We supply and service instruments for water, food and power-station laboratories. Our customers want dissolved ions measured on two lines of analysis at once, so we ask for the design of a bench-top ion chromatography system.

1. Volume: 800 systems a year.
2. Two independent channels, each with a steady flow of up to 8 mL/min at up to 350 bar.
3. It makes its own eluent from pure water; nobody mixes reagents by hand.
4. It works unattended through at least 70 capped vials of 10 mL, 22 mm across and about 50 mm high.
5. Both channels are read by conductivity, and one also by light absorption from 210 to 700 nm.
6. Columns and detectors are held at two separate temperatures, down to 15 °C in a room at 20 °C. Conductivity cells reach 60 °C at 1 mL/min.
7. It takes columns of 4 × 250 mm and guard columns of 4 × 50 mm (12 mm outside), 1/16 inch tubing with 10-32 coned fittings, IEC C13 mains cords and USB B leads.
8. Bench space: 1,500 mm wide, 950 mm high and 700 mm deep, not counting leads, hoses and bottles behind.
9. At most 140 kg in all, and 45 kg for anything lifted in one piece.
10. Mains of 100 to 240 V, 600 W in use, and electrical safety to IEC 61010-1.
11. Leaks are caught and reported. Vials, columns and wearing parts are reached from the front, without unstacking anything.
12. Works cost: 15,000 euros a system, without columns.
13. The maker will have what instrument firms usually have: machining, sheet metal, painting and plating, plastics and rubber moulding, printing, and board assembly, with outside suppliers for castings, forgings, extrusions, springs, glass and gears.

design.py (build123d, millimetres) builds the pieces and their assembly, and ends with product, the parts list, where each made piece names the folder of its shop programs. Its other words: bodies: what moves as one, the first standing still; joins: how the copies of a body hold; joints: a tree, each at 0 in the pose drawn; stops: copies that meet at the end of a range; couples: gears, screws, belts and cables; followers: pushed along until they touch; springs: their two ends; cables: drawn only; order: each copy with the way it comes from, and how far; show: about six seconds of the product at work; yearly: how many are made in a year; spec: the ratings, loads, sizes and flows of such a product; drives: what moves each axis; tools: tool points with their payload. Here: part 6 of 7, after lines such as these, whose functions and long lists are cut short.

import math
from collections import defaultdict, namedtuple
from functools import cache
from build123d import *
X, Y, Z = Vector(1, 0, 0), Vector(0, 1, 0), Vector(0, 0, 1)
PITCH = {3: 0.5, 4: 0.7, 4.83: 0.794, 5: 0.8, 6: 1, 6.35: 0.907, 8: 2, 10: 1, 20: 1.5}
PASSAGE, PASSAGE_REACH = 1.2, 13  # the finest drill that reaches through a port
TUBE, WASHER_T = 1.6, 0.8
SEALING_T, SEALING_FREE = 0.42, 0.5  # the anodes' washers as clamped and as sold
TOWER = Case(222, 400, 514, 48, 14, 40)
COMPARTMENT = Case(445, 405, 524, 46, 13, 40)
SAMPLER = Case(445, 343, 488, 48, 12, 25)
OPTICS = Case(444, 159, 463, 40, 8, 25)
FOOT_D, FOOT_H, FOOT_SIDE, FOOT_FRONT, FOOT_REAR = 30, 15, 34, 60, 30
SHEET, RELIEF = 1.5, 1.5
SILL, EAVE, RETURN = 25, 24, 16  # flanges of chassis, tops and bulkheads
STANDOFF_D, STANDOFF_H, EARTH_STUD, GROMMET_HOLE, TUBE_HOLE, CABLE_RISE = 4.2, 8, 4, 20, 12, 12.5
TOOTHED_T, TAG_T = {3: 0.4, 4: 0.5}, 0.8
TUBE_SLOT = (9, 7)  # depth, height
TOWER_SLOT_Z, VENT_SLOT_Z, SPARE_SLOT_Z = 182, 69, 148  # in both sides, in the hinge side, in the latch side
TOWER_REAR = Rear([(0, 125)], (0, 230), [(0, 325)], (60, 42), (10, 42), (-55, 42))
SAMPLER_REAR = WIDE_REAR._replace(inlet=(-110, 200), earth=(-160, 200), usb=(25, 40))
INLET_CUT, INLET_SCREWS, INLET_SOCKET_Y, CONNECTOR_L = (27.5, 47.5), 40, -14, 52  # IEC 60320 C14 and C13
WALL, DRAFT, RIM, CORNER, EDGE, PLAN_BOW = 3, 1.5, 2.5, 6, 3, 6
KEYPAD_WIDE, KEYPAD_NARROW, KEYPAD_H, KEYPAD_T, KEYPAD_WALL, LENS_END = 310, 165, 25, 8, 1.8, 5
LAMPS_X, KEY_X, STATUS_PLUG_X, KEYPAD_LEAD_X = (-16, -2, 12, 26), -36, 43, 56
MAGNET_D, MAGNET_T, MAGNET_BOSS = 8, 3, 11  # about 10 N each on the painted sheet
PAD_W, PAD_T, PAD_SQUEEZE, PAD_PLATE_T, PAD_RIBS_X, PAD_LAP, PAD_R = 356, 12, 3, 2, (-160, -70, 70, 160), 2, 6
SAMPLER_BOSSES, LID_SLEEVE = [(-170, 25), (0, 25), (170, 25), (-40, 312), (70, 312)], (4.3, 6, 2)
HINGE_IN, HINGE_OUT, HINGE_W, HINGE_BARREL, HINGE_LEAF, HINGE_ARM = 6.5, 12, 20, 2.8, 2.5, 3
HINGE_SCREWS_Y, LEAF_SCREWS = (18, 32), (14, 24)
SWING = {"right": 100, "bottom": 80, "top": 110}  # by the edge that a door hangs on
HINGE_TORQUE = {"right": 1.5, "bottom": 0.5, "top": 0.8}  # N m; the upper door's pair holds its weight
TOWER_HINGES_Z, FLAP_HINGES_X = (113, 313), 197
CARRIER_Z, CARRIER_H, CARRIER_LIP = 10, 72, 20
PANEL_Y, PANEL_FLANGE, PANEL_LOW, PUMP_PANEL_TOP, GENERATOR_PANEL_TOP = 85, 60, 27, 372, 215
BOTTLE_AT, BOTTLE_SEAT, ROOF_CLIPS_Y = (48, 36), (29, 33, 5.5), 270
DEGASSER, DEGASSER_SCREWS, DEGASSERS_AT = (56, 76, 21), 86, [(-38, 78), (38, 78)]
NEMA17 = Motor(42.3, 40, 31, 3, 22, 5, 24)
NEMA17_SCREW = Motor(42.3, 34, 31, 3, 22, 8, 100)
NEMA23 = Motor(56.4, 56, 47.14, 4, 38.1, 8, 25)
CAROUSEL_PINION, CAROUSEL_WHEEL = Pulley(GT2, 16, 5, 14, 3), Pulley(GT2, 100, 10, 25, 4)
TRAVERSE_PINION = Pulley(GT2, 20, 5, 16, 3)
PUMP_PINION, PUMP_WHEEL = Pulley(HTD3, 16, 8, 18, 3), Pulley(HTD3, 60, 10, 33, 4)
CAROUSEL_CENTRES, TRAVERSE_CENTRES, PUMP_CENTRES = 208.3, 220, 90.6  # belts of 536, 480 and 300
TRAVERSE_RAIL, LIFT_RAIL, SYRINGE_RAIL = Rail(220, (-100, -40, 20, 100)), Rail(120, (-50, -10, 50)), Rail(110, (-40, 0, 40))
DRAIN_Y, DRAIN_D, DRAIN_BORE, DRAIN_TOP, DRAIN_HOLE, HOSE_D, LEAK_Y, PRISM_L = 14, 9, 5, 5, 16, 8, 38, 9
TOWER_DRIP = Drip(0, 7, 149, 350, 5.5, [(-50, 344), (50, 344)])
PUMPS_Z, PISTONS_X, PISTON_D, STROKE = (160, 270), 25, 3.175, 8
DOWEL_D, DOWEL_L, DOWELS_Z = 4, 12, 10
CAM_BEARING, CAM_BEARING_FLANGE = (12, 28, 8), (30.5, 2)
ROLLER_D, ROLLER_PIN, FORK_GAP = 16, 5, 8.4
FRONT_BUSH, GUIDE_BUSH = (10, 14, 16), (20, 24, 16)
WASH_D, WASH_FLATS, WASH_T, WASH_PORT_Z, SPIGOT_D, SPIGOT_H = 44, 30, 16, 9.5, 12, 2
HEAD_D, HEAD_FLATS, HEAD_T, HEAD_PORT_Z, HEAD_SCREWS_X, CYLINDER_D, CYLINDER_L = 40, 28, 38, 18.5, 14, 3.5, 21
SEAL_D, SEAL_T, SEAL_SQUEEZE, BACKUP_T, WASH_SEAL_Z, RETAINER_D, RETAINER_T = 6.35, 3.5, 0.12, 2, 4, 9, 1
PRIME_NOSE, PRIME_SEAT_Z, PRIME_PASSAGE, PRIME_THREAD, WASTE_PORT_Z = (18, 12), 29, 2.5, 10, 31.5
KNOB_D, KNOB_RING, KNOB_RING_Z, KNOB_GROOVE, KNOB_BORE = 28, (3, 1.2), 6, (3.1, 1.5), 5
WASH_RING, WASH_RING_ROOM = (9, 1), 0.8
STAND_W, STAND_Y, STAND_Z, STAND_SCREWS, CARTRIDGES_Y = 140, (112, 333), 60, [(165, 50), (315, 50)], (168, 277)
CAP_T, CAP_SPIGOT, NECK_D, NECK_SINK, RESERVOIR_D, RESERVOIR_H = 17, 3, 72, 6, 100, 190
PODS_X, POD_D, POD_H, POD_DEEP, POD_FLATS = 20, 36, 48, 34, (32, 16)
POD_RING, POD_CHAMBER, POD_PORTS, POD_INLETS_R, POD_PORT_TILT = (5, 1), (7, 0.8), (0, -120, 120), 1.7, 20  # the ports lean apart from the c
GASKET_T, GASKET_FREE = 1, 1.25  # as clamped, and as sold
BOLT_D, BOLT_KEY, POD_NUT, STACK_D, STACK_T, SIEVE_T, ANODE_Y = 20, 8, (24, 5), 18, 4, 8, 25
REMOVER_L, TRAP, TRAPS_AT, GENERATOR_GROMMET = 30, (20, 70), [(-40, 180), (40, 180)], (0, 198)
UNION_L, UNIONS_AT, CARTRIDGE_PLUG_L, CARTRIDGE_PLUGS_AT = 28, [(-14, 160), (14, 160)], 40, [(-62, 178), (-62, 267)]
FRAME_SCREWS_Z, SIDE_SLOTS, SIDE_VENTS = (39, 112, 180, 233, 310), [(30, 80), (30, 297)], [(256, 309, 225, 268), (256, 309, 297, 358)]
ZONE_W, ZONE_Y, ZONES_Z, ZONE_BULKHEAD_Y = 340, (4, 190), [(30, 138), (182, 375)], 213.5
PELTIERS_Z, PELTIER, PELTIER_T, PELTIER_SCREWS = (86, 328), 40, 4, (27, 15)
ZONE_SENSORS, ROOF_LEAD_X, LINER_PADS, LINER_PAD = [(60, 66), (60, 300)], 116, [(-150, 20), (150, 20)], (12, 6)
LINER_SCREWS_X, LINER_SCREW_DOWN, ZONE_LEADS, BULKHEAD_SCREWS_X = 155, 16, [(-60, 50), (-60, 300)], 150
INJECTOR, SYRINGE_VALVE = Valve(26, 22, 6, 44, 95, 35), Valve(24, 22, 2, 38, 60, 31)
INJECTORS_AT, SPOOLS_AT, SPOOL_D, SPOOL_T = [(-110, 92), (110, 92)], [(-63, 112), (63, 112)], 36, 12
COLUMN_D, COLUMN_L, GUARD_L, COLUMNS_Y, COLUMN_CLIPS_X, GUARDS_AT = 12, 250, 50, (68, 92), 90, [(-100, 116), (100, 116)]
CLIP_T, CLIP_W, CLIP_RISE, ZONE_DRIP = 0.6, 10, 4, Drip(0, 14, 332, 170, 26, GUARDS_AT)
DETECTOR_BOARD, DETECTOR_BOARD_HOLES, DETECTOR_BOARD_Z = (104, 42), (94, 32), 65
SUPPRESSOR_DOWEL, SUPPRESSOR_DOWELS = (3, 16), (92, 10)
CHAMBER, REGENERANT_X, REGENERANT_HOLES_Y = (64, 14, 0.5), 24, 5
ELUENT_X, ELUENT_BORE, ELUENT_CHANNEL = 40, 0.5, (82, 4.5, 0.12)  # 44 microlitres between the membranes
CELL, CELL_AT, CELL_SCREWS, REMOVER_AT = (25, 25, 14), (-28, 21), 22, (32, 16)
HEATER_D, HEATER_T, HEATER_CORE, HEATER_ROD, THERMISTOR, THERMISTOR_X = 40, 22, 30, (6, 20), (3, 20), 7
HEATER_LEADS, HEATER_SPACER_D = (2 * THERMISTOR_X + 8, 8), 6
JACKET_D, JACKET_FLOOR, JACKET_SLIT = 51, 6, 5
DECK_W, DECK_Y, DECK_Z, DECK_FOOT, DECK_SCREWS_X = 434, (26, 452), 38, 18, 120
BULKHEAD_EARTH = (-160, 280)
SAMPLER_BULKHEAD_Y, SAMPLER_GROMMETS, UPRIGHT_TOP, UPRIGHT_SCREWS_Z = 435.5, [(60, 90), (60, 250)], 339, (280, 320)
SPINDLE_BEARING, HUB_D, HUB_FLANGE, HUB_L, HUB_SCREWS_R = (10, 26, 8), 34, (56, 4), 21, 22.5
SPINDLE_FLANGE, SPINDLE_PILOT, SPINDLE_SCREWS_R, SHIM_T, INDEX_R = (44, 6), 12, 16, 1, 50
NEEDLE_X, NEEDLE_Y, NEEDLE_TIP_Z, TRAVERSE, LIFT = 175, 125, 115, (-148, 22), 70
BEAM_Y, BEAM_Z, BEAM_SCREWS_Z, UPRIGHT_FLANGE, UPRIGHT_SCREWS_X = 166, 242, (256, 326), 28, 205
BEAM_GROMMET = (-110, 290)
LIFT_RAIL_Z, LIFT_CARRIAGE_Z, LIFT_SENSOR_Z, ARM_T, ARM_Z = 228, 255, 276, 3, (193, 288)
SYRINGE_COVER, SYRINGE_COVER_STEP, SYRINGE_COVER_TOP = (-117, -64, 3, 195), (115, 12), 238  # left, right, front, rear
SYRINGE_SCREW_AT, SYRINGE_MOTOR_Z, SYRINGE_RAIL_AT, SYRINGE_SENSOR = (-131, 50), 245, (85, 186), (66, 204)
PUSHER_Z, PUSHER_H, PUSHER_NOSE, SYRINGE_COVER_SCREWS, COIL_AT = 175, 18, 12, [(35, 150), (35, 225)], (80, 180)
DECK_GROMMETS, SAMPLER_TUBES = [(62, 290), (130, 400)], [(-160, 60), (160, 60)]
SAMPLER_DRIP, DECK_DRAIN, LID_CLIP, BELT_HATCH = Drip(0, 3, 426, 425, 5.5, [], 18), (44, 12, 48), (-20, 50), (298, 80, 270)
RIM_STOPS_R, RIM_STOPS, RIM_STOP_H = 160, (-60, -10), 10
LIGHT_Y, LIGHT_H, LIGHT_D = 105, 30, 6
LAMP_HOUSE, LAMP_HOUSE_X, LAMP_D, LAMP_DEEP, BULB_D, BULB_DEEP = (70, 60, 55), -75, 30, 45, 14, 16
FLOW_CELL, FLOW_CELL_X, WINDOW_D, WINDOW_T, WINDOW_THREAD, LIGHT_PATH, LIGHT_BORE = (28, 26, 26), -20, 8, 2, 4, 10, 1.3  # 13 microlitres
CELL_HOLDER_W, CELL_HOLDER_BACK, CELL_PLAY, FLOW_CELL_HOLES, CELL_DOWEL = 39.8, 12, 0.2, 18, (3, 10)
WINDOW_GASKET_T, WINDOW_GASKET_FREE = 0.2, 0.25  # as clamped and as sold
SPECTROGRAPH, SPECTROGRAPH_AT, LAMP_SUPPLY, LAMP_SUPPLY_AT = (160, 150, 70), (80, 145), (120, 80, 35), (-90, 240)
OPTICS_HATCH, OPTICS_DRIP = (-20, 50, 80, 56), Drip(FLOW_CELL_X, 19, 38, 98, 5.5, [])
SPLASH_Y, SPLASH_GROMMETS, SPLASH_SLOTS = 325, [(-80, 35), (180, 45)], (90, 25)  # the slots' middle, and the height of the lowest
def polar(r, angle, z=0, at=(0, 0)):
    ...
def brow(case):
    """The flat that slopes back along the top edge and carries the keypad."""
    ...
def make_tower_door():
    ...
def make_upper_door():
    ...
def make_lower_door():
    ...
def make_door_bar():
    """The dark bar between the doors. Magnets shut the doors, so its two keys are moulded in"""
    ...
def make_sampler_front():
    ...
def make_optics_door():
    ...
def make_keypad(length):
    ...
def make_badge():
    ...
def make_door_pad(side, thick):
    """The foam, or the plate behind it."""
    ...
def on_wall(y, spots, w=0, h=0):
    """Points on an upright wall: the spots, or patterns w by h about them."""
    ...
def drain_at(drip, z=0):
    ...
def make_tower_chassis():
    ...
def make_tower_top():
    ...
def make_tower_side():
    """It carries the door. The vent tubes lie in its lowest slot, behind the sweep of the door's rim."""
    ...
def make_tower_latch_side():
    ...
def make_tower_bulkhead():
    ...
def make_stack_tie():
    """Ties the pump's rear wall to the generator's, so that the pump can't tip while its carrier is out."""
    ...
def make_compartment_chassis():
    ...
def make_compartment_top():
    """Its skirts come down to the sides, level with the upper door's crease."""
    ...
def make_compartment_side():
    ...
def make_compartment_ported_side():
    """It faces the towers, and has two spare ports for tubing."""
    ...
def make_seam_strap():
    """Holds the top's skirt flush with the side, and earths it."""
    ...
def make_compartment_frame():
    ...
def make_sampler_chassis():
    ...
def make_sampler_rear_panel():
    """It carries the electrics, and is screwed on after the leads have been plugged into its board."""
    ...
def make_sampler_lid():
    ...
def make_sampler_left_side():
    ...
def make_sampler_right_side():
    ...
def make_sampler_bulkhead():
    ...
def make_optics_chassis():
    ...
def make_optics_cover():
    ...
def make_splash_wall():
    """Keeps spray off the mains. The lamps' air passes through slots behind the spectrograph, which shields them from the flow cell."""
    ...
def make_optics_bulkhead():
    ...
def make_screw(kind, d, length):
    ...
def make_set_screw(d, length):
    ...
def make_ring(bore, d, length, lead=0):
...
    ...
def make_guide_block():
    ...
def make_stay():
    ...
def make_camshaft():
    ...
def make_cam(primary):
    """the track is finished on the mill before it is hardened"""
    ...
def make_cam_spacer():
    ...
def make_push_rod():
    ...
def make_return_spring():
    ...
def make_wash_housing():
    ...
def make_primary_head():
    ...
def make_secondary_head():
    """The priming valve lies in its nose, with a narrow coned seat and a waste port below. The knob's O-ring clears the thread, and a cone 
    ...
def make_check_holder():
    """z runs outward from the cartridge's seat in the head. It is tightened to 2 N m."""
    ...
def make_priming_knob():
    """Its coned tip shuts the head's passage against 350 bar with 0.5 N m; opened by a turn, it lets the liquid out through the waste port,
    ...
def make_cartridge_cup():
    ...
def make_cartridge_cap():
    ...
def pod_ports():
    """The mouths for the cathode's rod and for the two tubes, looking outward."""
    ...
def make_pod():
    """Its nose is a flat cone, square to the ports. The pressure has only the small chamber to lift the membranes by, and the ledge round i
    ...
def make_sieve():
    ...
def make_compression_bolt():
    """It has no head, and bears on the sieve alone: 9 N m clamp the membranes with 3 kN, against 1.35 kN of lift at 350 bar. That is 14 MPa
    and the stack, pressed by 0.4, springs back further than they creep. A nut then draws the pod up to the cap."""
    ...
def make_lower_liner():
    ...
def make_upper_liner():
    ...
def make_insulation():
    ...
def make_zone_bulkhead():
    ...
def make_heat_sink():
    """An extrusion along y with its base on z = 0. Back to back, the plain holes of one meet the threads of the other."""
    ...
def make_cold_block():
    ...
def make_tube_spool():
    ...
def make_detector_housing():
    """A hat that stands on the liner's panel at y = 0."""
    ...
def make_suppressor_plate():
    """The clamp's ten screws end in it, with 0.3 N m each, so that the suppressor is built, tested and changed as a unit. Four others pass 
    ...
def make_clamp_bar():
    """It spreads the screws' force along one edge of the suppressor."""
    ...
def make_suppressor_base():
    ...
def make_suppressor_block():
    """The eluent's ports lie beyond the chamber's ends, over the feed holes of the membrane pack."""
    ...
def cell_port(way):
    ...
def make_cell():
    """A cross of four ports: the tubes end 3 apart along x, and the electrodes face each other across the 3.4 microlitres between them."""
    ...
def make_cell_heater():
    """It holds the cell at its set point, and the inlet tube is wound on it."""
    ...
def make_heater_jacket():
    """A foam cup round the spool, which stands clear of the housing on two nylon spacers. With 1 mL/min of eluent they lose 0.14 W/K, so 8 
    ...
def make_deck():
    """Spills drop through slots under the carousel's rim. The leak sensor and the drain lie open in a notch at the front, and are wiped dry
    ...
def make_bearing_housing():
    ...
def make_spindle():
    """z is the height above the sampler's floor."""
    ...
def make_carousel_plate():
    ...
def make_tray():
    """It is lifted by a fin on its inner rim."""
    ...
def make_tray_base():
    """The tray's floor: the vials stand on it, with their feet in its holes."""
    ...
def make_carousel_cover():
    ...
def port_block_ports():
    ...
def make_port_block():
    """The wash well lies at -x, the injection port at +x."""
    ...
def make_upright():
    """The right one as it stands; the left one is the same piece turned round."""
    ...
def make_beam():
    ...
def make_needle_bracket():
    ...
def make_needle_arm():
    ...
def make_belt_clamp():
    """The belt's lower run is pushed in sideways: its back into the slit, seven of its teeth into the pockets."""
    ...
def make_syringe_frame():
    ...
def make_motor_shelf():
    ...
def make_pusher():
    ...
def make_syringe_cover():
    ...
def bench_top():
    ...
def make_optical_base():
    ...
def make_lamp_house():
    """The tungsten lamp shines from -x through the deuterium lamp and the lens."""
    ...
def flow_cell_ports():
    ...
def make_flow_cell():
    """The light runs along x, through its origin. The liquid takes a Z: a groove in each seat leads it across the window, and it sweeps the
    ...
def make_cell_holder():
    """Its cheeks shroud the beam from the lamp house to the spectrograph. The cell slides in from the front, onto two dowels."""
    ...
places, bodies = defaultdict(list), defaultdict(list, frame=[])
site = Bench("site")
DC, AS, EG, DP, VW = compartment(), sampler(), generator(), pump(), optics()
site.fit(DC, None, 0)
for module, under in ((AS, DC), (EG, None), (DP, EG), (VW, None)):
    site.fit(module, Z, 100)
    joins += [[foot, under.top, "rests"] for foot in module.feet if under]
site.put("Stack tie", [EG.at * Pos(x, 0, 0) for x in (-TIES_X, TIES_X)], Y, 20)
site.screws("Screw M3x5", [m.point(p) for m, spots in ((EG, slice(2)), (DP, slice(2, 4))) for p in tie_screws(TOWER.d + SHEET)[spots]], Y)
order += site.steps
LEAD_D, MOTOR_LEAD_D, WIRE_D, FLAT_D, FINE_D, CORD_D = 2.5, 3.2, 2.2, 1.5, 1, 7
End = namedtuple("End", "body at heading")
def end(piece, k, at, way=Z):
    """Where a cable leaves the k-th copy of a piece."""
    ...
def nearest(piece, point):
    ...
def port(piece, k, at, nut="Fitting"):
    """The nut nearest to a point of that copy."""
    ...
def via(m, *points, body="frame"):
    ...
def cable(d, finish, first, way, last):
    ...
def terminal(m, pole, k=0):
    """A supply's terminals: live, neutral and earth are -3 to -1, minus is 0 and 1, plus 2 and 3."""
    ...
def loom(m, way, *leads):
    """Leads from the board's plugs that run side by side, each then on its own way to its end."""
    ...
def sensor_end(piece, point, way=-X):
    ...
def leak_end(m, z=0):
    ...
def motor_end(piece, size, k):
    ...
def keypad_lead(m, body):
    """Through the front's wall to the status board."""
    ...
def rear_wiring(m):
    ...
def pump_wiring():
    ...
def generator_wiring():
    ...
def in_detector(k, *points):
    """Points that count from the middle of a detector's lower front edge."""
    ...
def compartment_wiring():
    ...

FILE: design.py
def sampler_wiring():
    on, wall = lambda *points, **body: via(AS, *points, **body), SAMPLER_BULKHEAD_Y
    slack = on((-5, wall + 22, 190), (5, wall + 22, 290), (55, wall + 20, 312), (98, wall + 18, 275))  # lets the rear panel be laid down with its plugs in
    low, high = (slack + on((x + 28, wall + 16, z + 6), (x + 2, wall + 10, z), (x, wall, z), (x, wall - 12, z)) for x, z in SAMPLER_GROMMETS)
    (ax, ay), (bx, by), (gx, gz), (ex, ez) = *DECK_GROMMETS, BEAM_GROMMET, BULKHEAD_EARTH
    tag = lambda y, spot: end("Earth tag", nearest("Earth tag", AS.point(*on_wall(y, [spot]))), (0, 15, 2), Y)
    bond = on((ex - 14, wall + 12, ez - 44), (ex - 26, wall + 18, 185), (ex - 38, wall + 24, 155), (ex - 46, wall + 28, 195), (ex - 38, wall + 34, 273), (ex - 14, wall + 42, 279))  # its slack hangs above the supply
    cable(WIRE_D, "green plastic", tag(wall, BULKHEAD_EARTH), bond, tag(SAMPLER.d, SAMPLER_REAR.earth))
    home = lambda point, way: sensor_end("Home sensor", AS.point(point), way)
    loom(AS, low,
         ("motor 1", on((55, 412, 86)), motor_end("Stepper", NEMA17, 0)),
         ("sensor 2", on((bx - 14, by + 4, 66), (bx, by, DECK_Z), (bx - 14, by - 16, 26), (ax + 12, ay + 14, 26), (ax, ay, DECK_Z - 1), (ax - 12, ay - 12, 44)), home((0, 263, DECK_Z), Y)),
         ("sensor 1", on((bx - 14, by + 4, 66), (bx, by, DECK_Z), (bx - 8, by - 20, 26), (90, 200, 27), (60, 110, 26), (28, 42, 22)), leak_end(AS)))
    loom(AS, high, ("motor 2", on((20, 230, 310)), motor_end("Stepper", NEMA17, 1)))
    tail, last = keypad_lead(AS, "frame")
    clip = on(*[(LID_CLIP[0] + along, LID_CLIP[1], SAMPLER.h - SHEET - CABLE_RISE) for along in (-14, 14)])
    loop = on((-85, 105, 300)) + clip + on((60, 45, 330)) + on((112, 100, 329), body="traverse")
    loom(AS, high + on((-70, 290, 280), (gx, BEAM_Y + 20, gz), (gx, BEAM_Y - 12, gz)),
         ("motor 3", loop, motor_end("Screw motor", NEMA17_SCREW, 0)),
         ("sensor 3", on((-88, 146, gz), (-70, 158, gz), (-50, 162, gz), (-30, 162, gz), (165, 162, gz)), home((186, BEAM_Y, 285), Y)),
         ("sensor 4", loop + on((150, 94, 322), (190, 104, 300), (197, 140, 286), body="traverse"), home((NEEDLE_X, 154, LIFT_SENSOR_Z), -Y)),
         ("output 2", on((-98, 100, 310)), end("Syringe valve", 0, (SYRINGE_VALVE.side / 2, 0, -45), X)),
         ("sensor 6", on((-98, 110, 314)), end("Syringe valve", 0, (SYRINGE_VALVE.side / 2, 0, -54), X)),
         ("motor 4", [], motor_end("Screw motor", NEMA17_SCREW, 1)),
         ("sensor 5", on((-135, 105, 255), (-148, 76, 238)), home((-155, *SYRINGE_SENSOR), X)),
         ("keypad", on((-88, 100, 305)) + clip + on((40, 28, 327), (KEYPAD_LEAD_X, 6, brow(SAMPLER).origin.Z - 2)) + tail, last))


def optics_wiring():
    on = lambda *points: via(VW, *points)
    socket = lambda piece, size, x: end(piece, 0, (x, size[1] / 2 + 6, 19), Y)
    tail, last = keypad_lead(VW, "optics door")
    through = lambda x, z: on(*[(x, SPLASH_Y + y, z) for y in (30, 14, 1, -12)])  # the splash wall
    (lx, lz), right = SPLASH_GROMMETS
    loom(VW, through(lx + 4, lz), ("output 2", [], socket("Lamp supply", LAMP_SUPPLY, 10)))
    loom(VW, through(*right),
         ("data 1", on((165, 285, 43), (110, 262, 38)), socket("Spectrograph", SPECTROGRAPH, 0)),
         ("sensor 1", on((172, 75, 32), (110, 40, 24), (20, 44, 22)), leak_end(VW)),
         ("keypad", on((178, 70, 36), (BULKHEAD_SCREWS_X, 16, SILL), (BULKHEAD_SCREWS_X, -5, SILL)) + via(VW, (130, -18, 40), (70, -14, 120), body="optics door") + tail, last))
    cable(MOTOR_LEAD_D, "black rubber", terminal(VW, 2), through(lx - 4, lz), socket("Lamp supply", LAMP_SUPPLY, 4))
    cable(MOTOR_LEAD_D, "red plastic", socket("Lamp supply", LAMP_SUPPLY, -4), on((-94, 290, 62), (-80, 150, 104)), end("Deuterium lamp", 0, (4, 0, 14)))
    cable(MOTOR_LEAD_D, "black plastic", socket("Lamp supply", LAMP_SUPPLY, -7), on((-99, 290, 62), (-86, 150, 104)), end("Deuterium lamp", 0, (-4, 0, 14)))
    cable(LEAD_D, "black rubber", socket("Lamp supply", LAMP_SUPPLY, -10), on((-158, 292, 40), (-156, 130, 46)), end("Tungsten lamp", 0, (0, 0, 14)))


def tube(first, way, last):
    cable(TUBE, TUBING, first, way, last)


def turns(count, r=15):
    """A coil of tubing, point by point: two ways across it and one along it."""
    return [polar(r, 45 * n, 0.22 * n) for n in range(round(8 * count) + 1)]


def injector(k, n):
    """Ports: 0 from the pump, 5 to the column, 1 and 4 the loop, 2 and 3 the sample, which enters the right valve at 3 and the left one at 2. The left valve's ports are numbered as the right one's mirror image."""
    return end("Injection valve", k, valve_ports(INJECTOR, INJECTOR.long)[n if k else -n])


def side_hole(s, zone, dy, dz):
    """Outward from a zone through the compartment's side."""
    y, z = SIDE_SLOTS[zone]
    return via(DC, *[(s * x, y + dy, z + dz) for x in (ZONE_W / 2 - 15, ZONE_W / 2 + 10, COMPARTMENT.w / 2 - 8, COMPARTMENT.w / 2 + 4)])


def bottle_line(first, way, m, x, y, z):
    """A tube that hangs from a place beside a module down to the bench, and runs back along it to a bottle."""
    bench = TUBE / 2 - m.at.position.Z
    tube(first, way + via(m, (x, y, z), (x, y, bench + 45), (x, y + 12, bench + 14), (x, y + 45, bench + 2)), End("frame", Vector(m.point((x, m.case.d + 110, bench))), -Y))


def drain_hose(m):
    """It runs to the rear between the feet, and down to the bench."""
    (x, y, _), back, bench = drain_at(m.drip), m.case.d, HOSE_D / 2 - m.at.position.Z
    aside = -36 - 12 * (bench < -FOOT_H)
    down = [(aside, back + 45, -40), (aside, back + 45, bench + 50), (aside, back + 85, bench + 3)] * (bench < -FOOT_H)
    way = via(m, (x - 6, y + 90, -8), (aside, back - 120, -8), (aside, back + 8, -8), *down)
    cable(HOSE_D, "white plastic", end("Drain elbow", nearest("Drain elbow", m.point((x, y, 0))), (0, DRAIN_HOLE / 2 + 14, -7), Y), way, End("frame", Vector(m.point((aside, back + 150, bench))), -Y))


def plumbing(k):
    """One channel in the order of flow. The tubes to the carriers hang in loops beside them."""
    s, z = 2 * k - 1, PUMPS_Z[k]
    pump, generator, compartment = lambda *p: via(DP, *p, body="pump slide"), lambda *p: via(EG, *p, body="generator slide"), lambda *p: via(DC, *p)
    slot = lambda m, rise, high=TOWER_SLOT_Z: via(m, *[(side, 4 + 2.2 * k, high + rise) for side in (-100, -TOWER.w / 2, 100 - TOWER.w)])
    degasser = lambda piece, x, y: end(piece, k, (x, y, DEGASSER[2] + 6))
    head = lambda piece, side, along=HEAD_PORT_Z: port(piece, k, (0, side * HEAD_D, along))
    transducer = lambda x: end("Pressure transducer", k, (x, 0, 36))
    pod = lambda n, one: port("Pod", 2 * k + n, pod_ports()[one].position, "Tube nut")
    ends = lambda piece, long: [end(piece, k, (0, 0, side * (long / 2 + 10)), side * Z) for side in (-1, 1)]
    swept = lambda piece, long: [end(piece, k, p, -X) for p in regenerant_ports(TRAP[0], long)]
    suppressor = lambda across: port("Suppressor block", k, (across, 0, 0))
    cell = lambda side: port("Conductivity cell", k, cell_port(side * X).position)
    trap, guard, column, remover, union = ends("Trap column", TRAP[1]), ends("Guard column", GUARD_L), ends("Column", COLUMN_L), ends("Carbonate remover", REMOVER_L), ends("Tube union", UNION_L)
    (hx, hy, hz), (gx, gz), y, (cx, cz), detector = stand_holes()[1], GENERATOR_GROMMET, CARTRIDGES_Y[k], CELL_AT, lambda *p: in_detector(k, *p)
    pigtail = lambda n: generator((hx - 16, (hy + y) / 2, 31), (hx + 2 * n, hy + 3 * s, hz - 10), (hx + 2 * n, hy + 3 * s, hz + 10), (60, 170, 140), (24, 104, gz - 6), (gx + 3 * s, PANEL_Y + 6, gz + 3 * n), (gx + 3 * s, PANEL_Y - 6, gz + 3 * n))
    beside = (-92, 135, 120 + 4 * k)

    bottle_line(degasser("Vacuum degasser", -15, 20), pump((-70, 36, 106), (-92, 135, 104 + 4 * k)) + slot(DP, 1.5), DP, -TOWER.w / 2 - 15 - 3 * k, 16, TOWER_SLOT_Z - 40)  # the water comes in
    tube(degasser("Vacuum degasser", 15, 20), pump((40, 34, 104), *[(56, 20, z - 70)] * k), head("Primary head", -1))
    tube(head("Primary head", 1), pump((10, 30, z + 42), (0, 24, z), (-10, 42, z - 36)), head("Secondary head", -1))
    tube(head("Secondary head", -1, WASTE_PORT_Z), pump((-14, 22, z - 46), (s - 3, 14, 100), (s, drain_at(TOWER_DRIP)[1], 40)), End("pump slide", Vector(DP.point((s, drain_at(TOWER_DRIP)[1], CARRIER_Z))), Z))  # priming waste
    tube(head("Secondary head", 1), pump((-42, 32, z + 42)), transducer(6))
    tube(transducer(-6), pump((-90, 48, z + 30), beside) + slot(DP, -1.5) + via(DP, (-126, 10, 60), (-126, 10, -190)) + slot(EG, 2)[::-1] + generator(beside, (-72, 40, 122), (s * 14 - 8, 56, 124)), union[0])
    tube(union[1], generator((s * 11, 70, gz - 4)) + pigtail(-1)[::-1] + generator((-12, y - 8, 36), (-23, y - 5, 54)), pod(0, 1))
    tube(pod(0, 2), generator((-12, y + 8, 56), (12, y + 8, 56)), pod(1, 1))
    tube(pod(1, 2), generator((22, y - 5, 44)) + pigtail(1) + generator((s * 12, 66, 222), (s * 30, 68, 240)), trap[1])
    tube(trap[0], generator((s * 42, 52, 122)), degasser("Eluent degasser", 15, 20))
    sx, sz = SPOOLS_AT[k]
    coil = compartment((sx + s * 4, 116, sz - 36), (sx - s * 12, 165, sz - 36), (sx - s * 16, 179, sz - 22), *[(sx - s * u, 180 + along, sz + v) for u, v, along in turns(2.5)], (sx + s * 16, 184, sz - 12), (sx + s * 19, 180, sz - 22), (sx + s * 24, 160, sz - 22))
    inward = compartment((COMPARTMENT.w / 2 + 30, SIDE_SLOTS[0][0] + 1.5 * s, SIDE_SLOTS[0][1])) + side_hole(1, 0, 1.5 * s, -1)[::-1]
    tube(degasser("Eluent degasser", -15, 20), generator((-70, 36, 106), (-92, 135, 100 + 4 * k)) + slot(EG, -2) + inward + coil, injector(k, 0))
    tube(injector(k, 5), compartment((s * 150, 140, 80)), guard[k])
    tube(guard[1 - k], compartment((s * 50, 108, 66), (s * 100, COLUMNS_Y[k] + 10, 72), (s * 152, COLUMNS_Y[k] + 6, 66)), column[k])
    tube(column[1 - k], compartment((-s * 150, 50, 68), (-s * 30, 16, 90), (s * 3, 9, 130), (s * 3, 9, 196)) + detector((-ELUENT_X, -68, 52)), suppressor(-ELUENT_X))
    tube(suppressor(ELUENT_X), detector((57, -48, 52), (70, -22, 24)), remover[1])
    coiled = [(cx + u, -JACKET_FLOOR - 8 - along, cz - v) for u, v, along in turns(3, HEATER_CORE / 2 + 1)[1:-1]]
    wound = detector((cx + 30, -13, cz), (cx + 22, -13, cz), *coiled, (cx + 22, -21, cz), (cx + 29, -23, cz + 1), (cx + 32, -31, cz + 12), (cx + 26, -35, cz + 22))
    tube(remover[0], wound, cell(1))
    # What leaves the cell is the regenerant: it washes both of the suppressor's electrodes, then the carbonate remover, the trap and the degasser, and takes their gases to waste
    out, back = detector((cx - 20, -48, 6)), detector((10, -60, 52))
    if k:
        tube(cell(-1), out + back, suppressor(REGENERANT_X))
    else:
        for first, near, n, (at, way) in zip((cell(-1), suppressor(REGENERANT_X)), (out, back), (-1, 1), flow_cell_ports()):
            edge, high = OPTICS.w / 2, OPTICS_HATCH[1] + 2 * n
            gap = via(VW, (edge + 45, 8, high + 6), *[(across, -RIM / 2, high) for across in (edge + 6, edge, edge - 8)], (edge - 24, -7, high), (40, -14, high), (OPTICS_HATCH[0], 8, high))
            reach = via(VW, (FLOW_CELL_X + at[0], 70, bench_top() + LIGHT_H + 30 * (n > 0)))
            tube(first, near + compartment((-150, 44, 262 + 8 * n)) + side_hole(-1, 1, 0, 1.5 * n) + compartment((-COMPARTMENT.w / 2 - 14, 30, 272), (-COMPARTMENT.w / 2 - 14, 30, 110)) + gap + reach, port("Flow cell", 0, at))
    (into, onward), (top, bottom) = swept("Carbonate remover", REMOVER_L), swept("Trap column", TRAP[1])[::-1]
    tube(suppressor(-REGENERANT_X), detector((-4, -54, 42)), into)
    across = detector((48, -52, 40)) + compartment((136, 40, 280)) + side_hole(1, 1, 1.5 * s, 0) + compartment((COMPARTMENT.w / 2 + 40, 22 + 2 * k, 270))
    tube(onward, across + slot(EG, 0)[::-1] + generator((-92, 135, 140 + 4 * k), (-74, 34, 190), (s * 40 - 10, 36, 210)), top)
    tube(bottom, generator((s * 38 + 12, 36, 100)), degasser("Eluent degasser", 15, -20))
    bottle_line(degasser("Eluent degasser", -15, -20), generator((-72, 36, 90), (-92, 135, 92 + 4 * k)) + slot(EG, 0, TOWER_HINGES_Z[0]), EG, -TOWER.w / 2 - 15 - 3 * k, 16, 75)


def sample_lines():
    on = lambda *points, **body: via(AS, *points, **body)
    (y, z), x = COIL_AT, SYRINGE_COVER[1] + 4
    syringe_valve = lambda n: end("Syringe valve", 0, valve_ports(SYRINGE_VALVE, SYRINGE_VALVE.long)[n])
    coil = on((x, y - 17, z + 28), *[(x + along, y - u, z - v) for u, v, along in turns(2.5)], (x + 6, y + 17, z + 28))
    tube(syringe_valve(1), on((-125, -12, 313), (-121, -15, 299), (-112, -5, 287), (-82, 10, 280), (-60, 18, 270), (-56, 40, 250)) + coil + on((-30, 80, 250), (70, 60, 300)) + on((NEEDLE_X + 14, 100, 255), body="traverse") + on((NEEDLE_X + 4, 118, 235), body="lift"), end("Needle", 0, (0, 0, 8)))
    # Wash liquid comes up on the left, and the wash well drains on the right
    for (x, y), first, way in zip(SAMPLER_TUBES, (syringe_valve(0), port("Port block", 0, port_block_ports()[0])), (on((-143, -12, 313), (-147, -15, 299), (-156, -5, 287), (-166, 20, 274), (-166, 50, 240), (-164, 60, 100)), on((168, 76, 54)))):
        under = on((x, y, DECK_Z + 6), (x, y, 20), (x, y, 2), (x, y + 4, -6), *[(x, along, -10) for along in (y + 30, SAMPLER.d - 60, SAMPLER.d - 10)])
        bottle_line(first, way + under, AS, x, SAMPLER.d + 20, -40)
    outside = COMPARTMENT.w / 2 + 7
    tube(port("Port block", 0, port_block_ports()[1]), on((210, 70, 96), (outside, 50, 96), (outside, 40, -20)) + via(DC, (outside + 6, 36, 120)) + side_hole(1, 0, 0, 2)[::-1] + via(DC, (125, 120, 76)), injector(1, 3))
    tube(injector(1, 2), via(DC, (50, 118, 88), (-50, 118, 88)), injector(0, 2))
    bottle_line(injector(0, 3), via(DC, (-125, 120, 76)) + side_hole(-1, 0, 0, 0), DC, -COMPARTMENT.w / 2 - 11, 32, SIDE_SLOTS[0][1] - 20)
    for k, (x, z) in enumerate(INJECTORS_AT):  # the sample loops
        tube(injector(k, 1), via(DC, (x, 150, z + 8)), injector(k, 4))


def seal_wash():
    on = lambda *points: via(DP, *points, body="pump slide")
    housing = lambda n, side: port("Wash housing", n, (0, side * WASH_D, WASH_PORT_Z))
    pump, bottle = lambda x: end("Wash pump", 0, (x, 0, 26)), lambda x, z: end("Wash bottle", 0, (x, 0, z))
    neck = on((BOTTLE_AT[0] + 0.9, BOTTLE_AT[1], 76), (BOTTLE_AT[0] + 0.9, BOTTLE_AT[1], 96))
    tube(bottle(0.9, 3), neck + on((70, 44, 130), (70, 44, 320)), pump(6))
    tube(pump(-6), [], housing(2, 1))
    tube(housing(2, -1), [], housing(0, 1))
    tube(housing(0, -1), on((0, 76, 125)), housing(1, -1))
    tube(housing(1, 1), [], housing(3, -1))
    tube(housing(3, 1), on((-4, 72, 306), (0, 66, 270), (0, 66, 140), (22, 38, 110)), bottle(-0.9, 68))


def outside_lines():
    """The generator's mains cord, and the coil of the lines that lead its cartridges' oxygen out. The other modules' cords and the USB leads are left out"""
    (x, z), back, side = TOWER_REAR.inlet, TOWER.d, TOWER.w / 2 + 2
    lying = End("frame", Vector(EG.point((x + 60, back + 130, CORD_D / 2 - FOOT_H))), -Y)
    cable(CORD_D, "black rubber", end("Cord connector", 0, (0, 0, CONNECTOR_L)), via(EG, (x + 35, back + 85, z - 38)), lying)
    for k, y in enumerate(CARTRIDGES_Y):
        r, rise = 28 - 2 * k, 2 * k
        coil = via(EG, *[(side + along / 2, 50 - u, 35 - v) for u, v, along in turns(2.75 - k, r)])
        high = VENT_SLOT_Z - 1 + rise
        gap = via(EG, (93, 18, high + 6), *[(across, TUBE_SLOT[0] - 3, high) for across in (side - 11, side - 3, side + 1)], (side + 6, 12, high - 5), (side + 1, 20 + rise, 50))
        loop = via(EG, (24, y - 12, 358), (70, y - 30, 320), (93, 150, 130 + 2 * rise), body="generator slide")
        tube(end("Reservoir", k, (0, 0, RESERVOIR_H + 4)), loop + gap + coil, End("frame", Vector(EG.point((side + 6 + rise, 20, 50))), Y))


TUBING = "#c9b08a plastic"
for module in (DC, AS, EG, DP, VW):
    rear_wiring(module)
    drain_hose(module)
for wiring in (pump_wiring, generator_wiring, compartment_wiring, sampler_wiring, optics_wiring, sample_lines, seal_wash, outside_lines):
    wiring()
for channel in (0, 1):
    plumbing(channel)


if __name__ == "__main__":
    def copies(piece, shape):
        return [at * shape for at in places[piece]]

    assembly = Compound(children=[
        *copies("Tower chassis", make_tower_chassis()),  # Tower chassis
        *copies("Tower top", make_tower_top()),  # Tower top
        *copies("Tower side", make_tower_side()),  # Tower side
        *copies("Tower bulkhead", make_tower_bulkhead()),  # Tower bulkhead
        *copies("Tower door", make_tower_door()),  # Tower door
        *copies("Compartment chassis", make_compartment_chassis()),  # Compartment chassis
        *copies("Compartment top", make_compartment_top()),  # Compartment top
        *copies("Compartment side", make_compartment_side()),  # Compartment side
        *copies("Seam strap", make_seam_strap()),  # Seam strap
        *copies("Compartment frame", make_compartment_frame()),  # Compartment frame
        *copies("Upper door", make_upper_door()),  # Upper door
        *copies("Lower door", make_lower_door()),  # Lower door

        *copies("Door bar", make_door_bar()),  # Door bar
        *copies("Upper pad", make_door_pad(1, PAD_T)),  # Upper pad
        *copies("Lower pad", make_door_pad(-1, PAD_T)),  # Lower pad
        *copies("Upper pad plate", make_door_pad(1, PAD_PLATE_T)),  # Upper pad plate
        *copies("Lower pad plate", make_door_pad(-1, PAD_PLATE_T)),  # Lower pad plate
        *copies("Sampler chassis", make_sampler_chassis()),  # Sampler chassis
        *copies("Sampler lid", make_sampler_lid()),  # Sampler lid
        *copies("Sampler left side", make_sampler_left_side()),  # Sampler left side
        *copies("Sampler right side", make_sampler_right_side()),  # Sampler right side
        *copies("Sampler bulkhead", make_sampler_bulkhead()),  # Sampler bulkhead
        *copies("Sampler front", make_sampler_front()),  # Sampler front
        *copies("Optics chassis", make_optics_chassis()),  # Optics chassis
        *copies("Optics cover", make_optics_cover()),  # Optics cover
        *copies("Optics bulkhead", make_optics_bulkhead()),  # Optics bulkhead
        *copies("Splash wall", make_splash_wall()),  # Splash wall
        *copies("Optics door", make_optics_door()),  # Optics door
        *copies("Wide keypad", make_keypad(KEYPAD_WIDE)),  # Wide keypad
        *copies("Narrow keypad", make_keypad(KEYPAD_NARROW)),  # Narrow keypad
        *copies("Badge", make_badge()),  # Badge
        *copies("Motion board", make_board()),  # Motion board
        *copies("Control board", make_board()),  # Control board
        *copies("Status board", make_status_board()),  # Status board
        *copies("Drip tray", make_drip_tray(OPTICS_DRIP)),  # Drip tray
        *copies("Slide frame", make_slide_frame()),  # Slide frame
        *copies("Carrier", make_carrier()),  # Carrier
        *copies("Pump panel", make_pump_panel()),  # Pump panel
        *copies("Generator panel", make_generator_panel()),  # Generator panel
        *copies("Cartridge stand", make_cartridge_stand()),  # Cartridge stand
        *copies("Drive wall", make_drive_wall()),  # Drive wall
        *copies("Belt guard", make_belt_guard()),  # Belt guard
        *copies("Side plate", make_side_plate()),  # Side plate
        *copies("Front block", make_front_block()),  # Front block
        *copies("Guide block", make_guide_block()),  # Guide block
        *copies("Stay", make_stay()),  # Stay
        *copies("Camshaft", make_camshaft()),  # Camshaft
        *copies("Primary cam", make_cam(True)),  # Primary cam
        *copies("Secondary cam", make_cam(False)),  # Secondary cam
        *copies("Cam spacer", make_cam_spacer()),  # Cam spacer
        *copies("Push rod", make_push_rod()),  # Push rod
        *copies("Return spring", make_return_spring()),  # Return spring
        *copies("Wash housing", make_wash_housing()),  # Wash housing
        *copies("Primary head", make_primary_head()),  # Primary head
        *copies("Secondary head", make_secondary_head()),  # Secondary head
        *copies("Check holder", make_check_holder()),  # Check holder
        *copies("Priming knob", make_priming_knob()),  # Priming knob
        *copies("Cartridge cup", make_cartridge_cup()),  # Cartridge cup
        *copies("Cartridge cap", make_cartridge_cap()),  # Cartridge cap
        *copies("Pod", make_pod()),  # Pod
        *copies("Sieve", make_sieve()),  # Sieve
        *copies("Compression bolt", make_compression_bolt()),  # Compression bolt
        *copies("Zone bulkhead", make_zone_bulkhead()),  # Zone bulkhead
        *copies("Insulation", make_insulation()),  # Insulation
        *copies("Lower liner", make_lower_liner()),  # Lower liner
        *copies("Upper liner", make_upper_liner()),  # Upper liner
        *copies("Heat sink", make_heat_sink()),  # Heat sink
        *copies("Cold block", make_cold_block()),  # Cold block
        *copies("Tube spool", make_tube_spool()),  # Tube spool
        *copies("Detector housing", make_detector_housing()),  # Detector housing
        *copies("Suppressor block", make_suppressor_block()),  # Suppressor block
        *copies("Conductivity cell", make_cell()),  # Conductivity cell
        *copies("Deck", make_deck()),  # Deck
        *copies("Bearing housing", make_bearing_housing()),  # Bearing housing
        *copies("Spindle", make_spindle()),  # Spindle
        *copies("Carousel plate", make_carousel_plate()),  # Carousel plate
        *copies("Tray", make_tray()),  # Tray
        *copies("Carousel cover", make_carousel_cover()),  # Carousel cover
        *copies("Port block", make_port_block()),  # Port block
        *copies("Upright", make_upright()),  # Upright
        *copies("Beam", make_beam()),  # Beam
        *copies("Needle bracket", make_needle_bracket()),  # Needle bracket
        *copies("Needle arm", make_needle_arm()),  # Needle arm
        *copies("Belt clamp", make_belt_clamp()),  # Belt clamp
        *copies("Syringe frame", make_syringe_frame()),  # Syringe frame
        *copies("Motor shelf", make_motor_shelf()),  # Motor shelf
        *copies("Pusher", make_pusher()),  # Pusher
        *copies("Syringe cover", make_syringe_cover()),  # Syringe cover
        *copies("Optical base", make_optical_base()),  # Optical base
        *copies("Lamp house", make_lamp_house()),  # Lamp house
        *copies("Flow cell", make_flow_cell()),  # Flow cell
        *copies("Cell holder", make_cell_holder()),  # Cell holder
        *copies("Suppressor base", make_suppressor_base()),  # Suppressor base
        *copies("Cell heater", make_cell_heater()),  # Cell heater
        *copies("Detector board", make_board(DETECTOR_BOARD, DETECTOR_BOARD_HOLES)),  # Detector board
        *copies("Tower tray", make_drip_tray(TOWER_DRIP)),  # Tower tray
        *copies("Zone tray", make_drip_tray(ZONE_DRIP)),  # Zone tray
        *copies("Sampler tray", make_drip_tray(SAMPLER_DRIP)),  # Sampler tray
        *copies("Tray base", make_tray_base()),  # Tray base
        *copies("Sampler rear panel", make_sampler_rear_panel()),  # Sampler rear panel
        *copies("Stack tie", make_stack_tie()),  # Stack tie
        *copies("Tower latch side", make_tower_latch_side()),  # Tower latch side
        *copies("Suppressor plate", make_suppressor_plate()),  # Suppressor plate
        *copies("Clamp bar", make_clamp_bar()),  # Clamp bar
        *copies("Heater jacket", make_heater_jacket()),  # Heater jacket
        *copies("Compartment ported side", make_compartment_ported_side()),  # Compartment ported side
        *copies("Cover screw", make_screw("ISO7380", 3, 5)),  # Cover screw
        *copies("Hinge screw", make_screw("ISO7380", 3, 6)),  # Hinge screw
        *copies("Tapping screw", make_screw("TAPPING", 2.9, 9.5)),  # Tapping screw
        *copies("Large tapping screw", make_screw("TAPPING", 4.2, 13)),  # Large tapping screw
        *copies("Fan screw", make_screw("TAPPING", 5.5, 13)),  # Fan screw
        *copies("Set screw M3x5", make_set_screw(3, 5)),  # Set screw M3x5
        *copies("Set screw M4x8", make_set_screw(4, 8)),  # Set screw M4x8
        *copies("Clinch nut M3", make_clinch_nut(3)),  # Clinch nut M3
        *copies("Clinch nut M5", make_clinch_nut(5)),  # Clinch nut M5
        *copies("Earth stud", make_pin(EARTH_STUD, 8, lead=0.2)),  # Earth stud
        *copies("Earth nut", make_nut(EARTH_STUD, 7, 3.2)),  # Earth nut
        *copies("Needle nut", make_nut(5, 8, 2.5)),  # Needle nut
        *copies("Washer", make_ring(4.3, 9, WASHER_T)),  # Washer
        *copies("Wash ring", make_o_ring(*WASH_RING)),  # Wash ring
        *copies("Knob ring", make_o_ring(*KNOB_RING)),  # Knob ring
        *copies("Pod ring", make_o_ring(*POD_RING)),  # Pod ring
        *copies("Liner pad", make_pin(*LINER_PAD, -LINER_PAD[1])),  # Liner pad
        *copies("Standoff", make_ring(3, STANDOFF_D, STANDOFF_H)),  # Standoff
        *copies("Magnet", make_pin(MAGNET_D, MAGNET_T, lead=0.2)),  # Magnet
        *copies("Roller pin", make_pin(ROLLER_PIN, 18, lead=0.5)),  # Roller pin
        *copies("Dowel", make_pin(DOWEL_D, DOWEL_L, lead=0.4)),  # Dowel
        *copies("Cell dowel", make_pin(*CELL_DOWEL)),  # Cell dowel
        *copies("Suppressor dowel", make_pin(*SUPPRESSOR_DOWEL)),  # Suppressor dowel
        *copies("Heater spacer", make_ring(3.2, HEATER_SPACER_D, JACKET_FLOOR)),  # Heater spacer
        *copies("Spindle bearing inner", make_bearing_inner(*SPINDLE_BEARING)),  # Spindle bearing inner
        *copies("Spindle bearing outer", make_bearing_outer(*SPINDLE_BEARING)),  # Spindle bearing outer
        *copies("Cam bearing inner", make_bearing_inner(*CAM_BEARING)),  # Cam bearing inner
        *copies("Cam bearing outer", make_bearing_outer(*CAM_BEARING, CAM_BEARING_FLANGE)),  # Cam bearing outer
        *copies("Roller inner", make_roller_inner()),  # Roller inner
        *copies("Roller outer", make_roller_outer()),  # Roller outer
        *copies("Front bush", make_bush(*FRONT_BUSH)),  # Front bush
        *copies("Guide bush", make_bush(*GUIDE_BUSH)),  # Guide bush
        *copies("Key", make_key()),  # Key
        *copies("Shim", make_ring(SPINDLE_BEARING[0] + 0.1, 14, SHIM_T)),  # Shim
        *copies("Lid sleeve", make_ring(*LID_SLEEVE)),  # Lid sleeve
        *copies("Spacer stud", make_spacer_stud()),  # Spacer stud
        *copies("Foot", make_foot()),  # Foot
        *copies("Rim stop", make_nut(3, 5.5, RIM_STOP_H)),  # Rim stop
        *copies("Grommet", make_grommet(GROMMET_HOLE)),  # Grommet
        *copies("Tube grommet", make_grommet(TUBE_HOLE)),  # Tube grommet
        *copies("Drain elbow", make_drain_elbow()),  # Drain elbow
        *copies("Cable clip", make_cable_clip()),  # Cable clip
        *copies("Key cap", make_key_cap()),  # Key cap
        *copies("Right hinge arm", make_hinge_arm(SWING["right"])),  # Right hinge arm
        *copies("Right hinge leaf", make_hinge_leaf()),  # Right hinge leaf
        *copies("Bottom hinge arm", make_hinge_arm(SWING["bottom"])),  # Bottom hinge arm
        *copies("Bottom hinge leaf", make_hinge_leaf()),  # Bottom hinge leaf
        *copies("Top hinge arm", make_hinge_arm(SWING["top"])),  # Top hinge arm
        *copies("Top hinge leaf", make_hinge_leaf()),  # Top hinge leaf
        *copies("Ball slide outer", make_slide_outer()),  # Ball slide outer
        *copies("Ball slide inner", make_slide_inner()),  # Ball slide inner
        *copies("Cord connector", make_cord_connector()),  # Cord connector
        *copies("Mains inlet", make_inlet()),  # Mains inlet
        *copies("USB socket", make_usb_socket()),  # USB socket
        *copies("Toothed washer M3", make_ring(3.2, 6, TOOTHED_T[3])),  # Toothed washer M3
        *copies("Toothed washer M4", make_ring(4.3, 8, TOOTHED_T[4])),  # Toothed washer M4
        *copies("Earth tag", make_earth_tag()),  # Earth tag
        *copies("Power supply", make_supply()),  # Power supply
        *copies("Fuse block", make_fuse_block()),  # Fuse block
        *copies("Fan", make_fan()),  # Fan
        *copies("Fan grille", make_fan_grille()),  # Fan grille
        *copies("Ballast resistor", make_ballast()),  # Ballast resistor
        *copies("Home sensor", make_sensor()),  # Home sensor
        *copies("Leak sensor", make_leak_sensor()),  # Leak sensor
        *copies("Zone sensor", make_sensor()),  # Zone sensor
        *copies("Stepper", make_motor(NEMA17)),  # Stepper
        *copies("Stepper rotor", make_rotor(NEMA17)),  # Stepper rotor
        *copies("Pump motor", make_motor(NEMA23)),  # Pump motor
        *copies("Pump motor rotor", make_rotor(NEMA23)),  # Pump motor rotor
        *copies("Screw motor", make_motor(NEMA17_SCREW)),  # Screw motor
        *copies("Screw motor rotor", make_rotor(NEMA17_SCREW)),  # Screw motor rotor
        *copies("Screw motor nut", make_lead_nut()),  # Screw motor nut
        *copies("Carousel pinion", make_pulley(CAROUSEL_PINION)),  # Carousel pinion
        *copies("Carousel wheel", make_pulley(CAROUSEL_WHEEL)),  # Carousel wheel
        *copies("Traverse pinion", make_pulley(TRAVERSE_PINION)),  # Traverse pinion
        *copies("Pump pinion", make_pulley(PUMP_PINION)),  # Pump pinion
        *copies("Pump wheel", make_pulley(PUMP_WHEEL)),  # Pump wheel
        *copies("Carousel belt", make_belt(CAROUSEL_PINION, CAROUSEL_WHEEL, CAROUSEL_CENTRES)),  # Carousel belt
        *copies("Traverse belt", make_belt(TRAVERSE_PINION, TRAVERSE_PINION, TRAVERSE_CENTRES)),  # Traverse belt
        *copies("Pump belt", make_belt(PUMP_PINION, PUMP_WHEEL, PUMP_CENTRES)),  # Pump belt
        *copies("Idler stud", make_idler_stud()),  # Idler stud
        *copies("Idler wheel", make_idler_wheel()),  # Idler wheel
        *copies("Traverse rail", make_rail(TRAVERSE_RAIL)),  # Traverse rail
        *copies("Traverse rail carriage", make_carriage()),  # Traverse rail carriage
        *copies("Lift rail", make_rail(LIFT_RAIL)),  # Lift rail
        *copies("Lift rail carriage", make_carriage()),  # Lift rail carriage
        *copies("Syringe rail", make_rail(SYRINGE_RAIL)),  # Syringe rail
        *copies("Syringe rail carriage", make_carriage()),  # Syringe rail carriage
        *copies("Injection valve", make_valve(INJECTOR)),  # Injection valve
        *copies("Injection valve rotor", make_valve_rotor(INJECTOR)),  # Injection valve rotor
        *copies("Syringe valve", make_valve(SYRINGE_VALVE)),  # Syringe valve
        *copies("Syringe valve rotor", make_valve_rotor(SYRINGE_VALVE)),  # Syringe valve rotor
        *copies("Syringe barrel", make_syringe_barrel()),  # Syringe barrel
        *copies("Syringe plunger", make_syringe_plunger()),  # Syringe plunger
        *copies("Needle", make_needle()),  # Needle
        *copies("Needle port", make_needle_port()),  # Needle port
        *copies("Vial", make_vial()),  # Vial
        *copies("Fitting", make_fitting()),  # Fitting
        *copies("Tube nut", make_fitting(6.35)),  # Tube nut
        *copies("Tube union", make_column(COLUMN_D, UNION_L)),  # Tube union
        *copies("Piston", make_piston()),  # Piston
        *copies("Piston seal", make_piston_seal()),  # Piston seal
        *copies("Seal retainer", make_ring(4, RETAINER_D + 0.08, RETAINER_T, 0.2)),  # Seal retainer
        *copies("Backup washer", make_ring(PISTON_D + 0.05, SEAL_D - 0.05, BACKUP_T)),  # Backup washer
        *copies("Check cartridge", make_check_cartridge()),  # Check cartridge
        *copies("Pressure transducer", make_panel_unit(26, 30, 20)),  # Pressure transducer
        *copies("Wash pump", make_panel_unit(27, 20, 45)),  # Wash pump
        *copies("Wash bottle", make_bottle(36, 70, 22)),  # Wash bottle
        *copies("Vacuum degasser", make_degasser()),  # Vacuum degasser
        *copies("Eluent degasser", make_degasser()),  # Eluent degasser
        *copies("Reservoir", make_reservoir()),  # Reservoir
        *copies("Anode", make_anode()),  # Anode
        *copies("Cathode pin", make_electrode(PASSAGE_REACH + 0.2)),  # Cathode pin
        *copies("Sealing washer", make_ring(3.05, 5.5, SEALING_FREE)),  # Sealing washer
        *copies("Membrane stack", make_membrane_stack()),  # Membrane stack
        *copies("Pod gasket", make_ring(BOLT_D + 1, POD_D - 2, GASKET_FREE)),  # Pod gasket
        *copies("Pod nut", make_nut(BOLT_D, *POD_NUT)),  # Pod nut
        *copies("Cartridge plug", make_pin(COLUMN_D, CARTRIDGE_PLUG_L, -CARTRIDGE_PLUG_L / 2, 1.5)),  # Cartridge plug
        *copies("Trap column", make_column(*TRAP, True)),  # Trap column
        *copies("Carbonate remover", make_column(TRAP[0], REMOVER_L, True)),  # Carbonate remover
        *copies("Column", make_column(COLUMN_D, COLUMN_L)),  # Column
        *copies("Guard column", make_column(COLUMN_D, GUARD_L)),  # Guard column
        *copies("Small clip", make_clip(COLUMN_D)),  # Small clip
        *copies("Large clip", make_clip(TRAP[0])),  # Large clip
        *copies("Suppressor membranes", make_membranes()),  # Suppressor membranes
        *copies("Electrode", make_electrode((CELL[0] - PASSAGE) / 2)),  # Electrode
        *copies("Cartridge heater", make_pin(*HEATER_ROD)),  # Cartridge heater
        *copies("Cell thermistor", make_pin(*THERMISTOR)),  # Cell thermistor
        *copies("Peltier module", make_slab((PELTIER, PELTIER, PELTIER_T))),  # Peltier module
        *copies("Deuterium lamp", make_lamp(LAMP_D, LAMP_DEEP)),  # Deuterium lamp
        *copies("Tungsten lamp", make_lamp(BULB_D, BULB_DEEP)),  # Tungsten lamp
        *copies("Lens", make_pin(WINDOW_D, WINDOW_T)),  # Lens
        *copies("Window screw", make_window_screw()),  # Window screw
        *copies("Window gasket", make_ring(LIGHT_BORE + 0.2, WINDOW_D, WINDOW_GASKET_FREE)),  # Window gasket
        *copies("Cell window", make_pin(WINDOW_D, WINDOW_T)),  # Cell window
        *copies("Spectrograph", make_boxed_unit(SPECTROGRAPH, LIGHT_Y - SPECTROGRAPH_AT[1])),  # Spectrograph
        *copies("Lamp supply", make_boxed_unit(LAMP_SUPPLY)),  # Lamp supply
        *copies("Cap screw M3x6", make_screw("ISO4762", 3, 6)),  # Cap screw M3x6
        *copies("Cap screw M3x8", make_screw("ISO4762", 3, 8)),  # Cap screw M3x8
        *copies("Cap screw M3x16", make_screw("ISO4762", 3, 16)),  # Cap screw M3x16
        *copies("Cap screw M3x18", make_screw("ISO4762", 3, 18)),  # Cap screw M3x18
        *copies("Cap screw M3x20", make_screw("ISO4762", 3, 20)),  # Cap screw M3x20
        *copies("Cap screw M3x25", make_screw("ISO4762", 3, 25)),  # Cap screw M3x25
        *copies("Cap screw M3x35", make_screw("ISO4762", 3, 35)),  # Cap screw M3x35
        *copies("Cap screw M3x40", make_screw("ISO4762", 3, 40)),  # Cap screw M3x40
        *copies("Cap screw M3x45", make_screw("ISO4762", 3, 45)),  # Cap screw M3x45
        *copies("Cap screw M4x10", make_screw("ISO4762", 4, 10)),  # Cap screw M4x10
        *copies("Cap screw M4x12", make_screw("ISO4762", 4, 12)),  # Cap screw M4x12
        *copies("Cap screw M4x16", make_screw("ISO4762", 4, 16)),  # Cap screw M4x16
        *copies("Cap screw M4x35", make_screw("ISO4762", 4, 35)),  # Cap screw M4x35
        *copies("Cap screw M4x65", make_screw("ISO4762", 4, 65)),  # Cap screw M4x65
        *copies("Cap screw M5x16", make_screw("ISO4762", 5, 16)),  # Cap screw M5x16
        *copies("Screw M3x4", make_screw("ISO7380", 3, 4)),  # Screw M3x4
        *copies("Screw M3x5", make_screw("ISO7380", 3, 5)),  # Screw M3x5
        *copies("Screw M3x6", make_screw("ISO7380", 3, 6)),  # Screw M3x6
        *copies("Screw M3x8", make_screw("ISO7380", 3, 8)),  # Screw M3x8
        *copies("Screw M3x12", make_screw("ISO7380", 3, 12)),  # Screw M3x12
    ])


STEEL, GALVANISED, ALUMINIUM, ALUMINIUM_SHEET = "steel DC01", "galvanised steel DX51D", "aluminium 6061-T6", "aluminium 5052-H32"
WETTED, PUMPED = "PPSU", "PPS-GF40"
PALE, PALE_PLASTIC, SLATE, BLACK, ZINC, TAN = "#cfd2cc paint", "#d6d8d3 plastic", "#24272e plastic", "black paint", "zinc steel", "#c9b08a plastic"
STEPPER_NAME = "NEMA 17 stepper motor 42 x 40, D shaft 5, 0.42 N m, 1.7 A"
PUMP_MOTOR_NAME = "NEMA 23 stepper motor 56 x 56, D shaft 8, 1.2 N m, 1.5 A, tapped flange"
SCREW_MOTOR_NAME = "lead screw stepper motor 17 x 34, Tr8 x 2, 100 long, 1.3 A"
INJECTOR_NAME = "two-position six-port PEEK injection valve with gear motor actuator and position sensor, 24 V, 350 bar"
SYRINGE_VALVE_NAME = "three-port syringe valve with gear motor actuator and position sensor, 24 V"
SLIDE_NAME = "partial-extension ball slide 35 x 350, opens 250, 20 kg, with hold-in catch, tapped M3"
CAM_BEARING_NAME = "flanged ball bearing F6001, 12 x 28 x 8"


def thread(d, points, way, long, male=False):
    return [{"male": male, "d": d, "pitch": PITCH[d], "from": list(Vector(p)), "to": list(Vector(p) + way * long)} for p in points]


def made(material, finish, **words):
    return {"material": material, "finish": finish, **words}


def bought(name, material, finish, grams, threads=None, **words):
    return {"bought": name, "material": material, "finish": finish, "grams": grams, **({"threads": threads} if threads else {}), **words}


def bought_pulley(profile, size, grams):
    return bought(f"timing pulley {profile}, {size.teeth} teeth, bore {size.bore}", "aluminium", "aluminium", grams, thread(size.screw, [(size.bore / 2, 0, size.belt.hub / 2)], X, (size.hub - size.bore) / 2))


def bought_rail(size, carriage=False):
    return bought(f"profile rail and carriage miniature 9, {size.length} long, 1.86 kN", "bearing steel", "ground steel", 16 if carriage else round(0.38 * size.length), carriage and thread(3, carriage_holes(), -Z, 4))


def bought_hinge(edge, arm=False):
    threads = thread(3, [(HINGE_IN - SHEET, HINGE_OUT + y, 0) for y in HINGE_SCREWS_Y], -X, HINGE_IN)
    return bought(f"concealed torque hinge {HINGE_TORQUE[edge]} N m, stop at {SWING[edge]} degrees", "zinc", ZINC, 24 if arm else 12, arm and threads)


pieces = {
    "Tower chassis": made(GALVANISED, ZINC),
    "Tower top": made(STEEL, PALE),
    "Tower side": made(STEEL, PALE),
    "Tower bulkhead": made(GALVANISED, ZINC),
    "Tower door": made("ABS V0", PALE_PLASTIC),
    "Compartment chassis": made(GALVANISED, ZINC),
    "Compartment top": made(STEEL, PALE),
    "Compartment side": made(STEEL, PALE),
    "Seam strap": made(GALVANISED, ZINC),
    "Compartment frame": made(STEEL, BLACK),
    "Upper door": made("ABS V0", PALE_PLASTIC),
    "Lower door": made("ABS V0", PALE_PLASTIC),
    "Door bar": made("ABS V0", SLATE),
    "Upper pad": made("foam", "dark grey plastic"),
    "Lower pad": made("foam", "dark grey plastic"),
    "Upper pad plate": made("ABS V0", "black plastic"),
    "Lower pad plate": made("ABS V0", "black plastic"),
    "Sampler chassis": made(GALVANISED, ZINC),
    "Sampler lid": made(STEEL, PALE),
    "Sampler left side": made(STEEL, PALE),
    "Sampler right side": made(STEEL, PALE),
    "Sampler bulkhead": made(STEEL, BLACK),
    "Sampler front": made("ABS V0", PALE_PLASTIC),
    "Optics chassis": made(GALVANISED, ZINC),
    "Optics cover": made(STEEL, "#4c5056 paint"),
    "Optics bulkhead": made(STEEL, BLACK),
    "Splash wall": made(GALVANISED, ZINC),
    "Optics door": made("ABS V0", "#16213c plastic"),
    "Wide keypad": made("ABS V0", SLATE),
    "Narrow keypad": made("ABS V0", SLATE),
    "Badge": made("ABS", "#3a6cb4 plastic"),
    "Motion board": made("FR4", "green plastic"),
    "Control board": made("FR4", "green plastic"),
    "Status board": made("FR4", "green plastic"),
    "Drip tray": made("PP", "black plastic"),
    "Slide frame": made(GALVANISED, ZINC),
    "Carrier": made(STEEL, PALE),
    "Pump panel": made(STEEL, PALE),
    "Generator panel": made(STEEL, PALE),
    "Cartridge stand": made(STEEL, PALE),
    "Drive wall": made(GALVANISED, ZINC),
    "Belt guard": made(GALVANISED, ZINC),
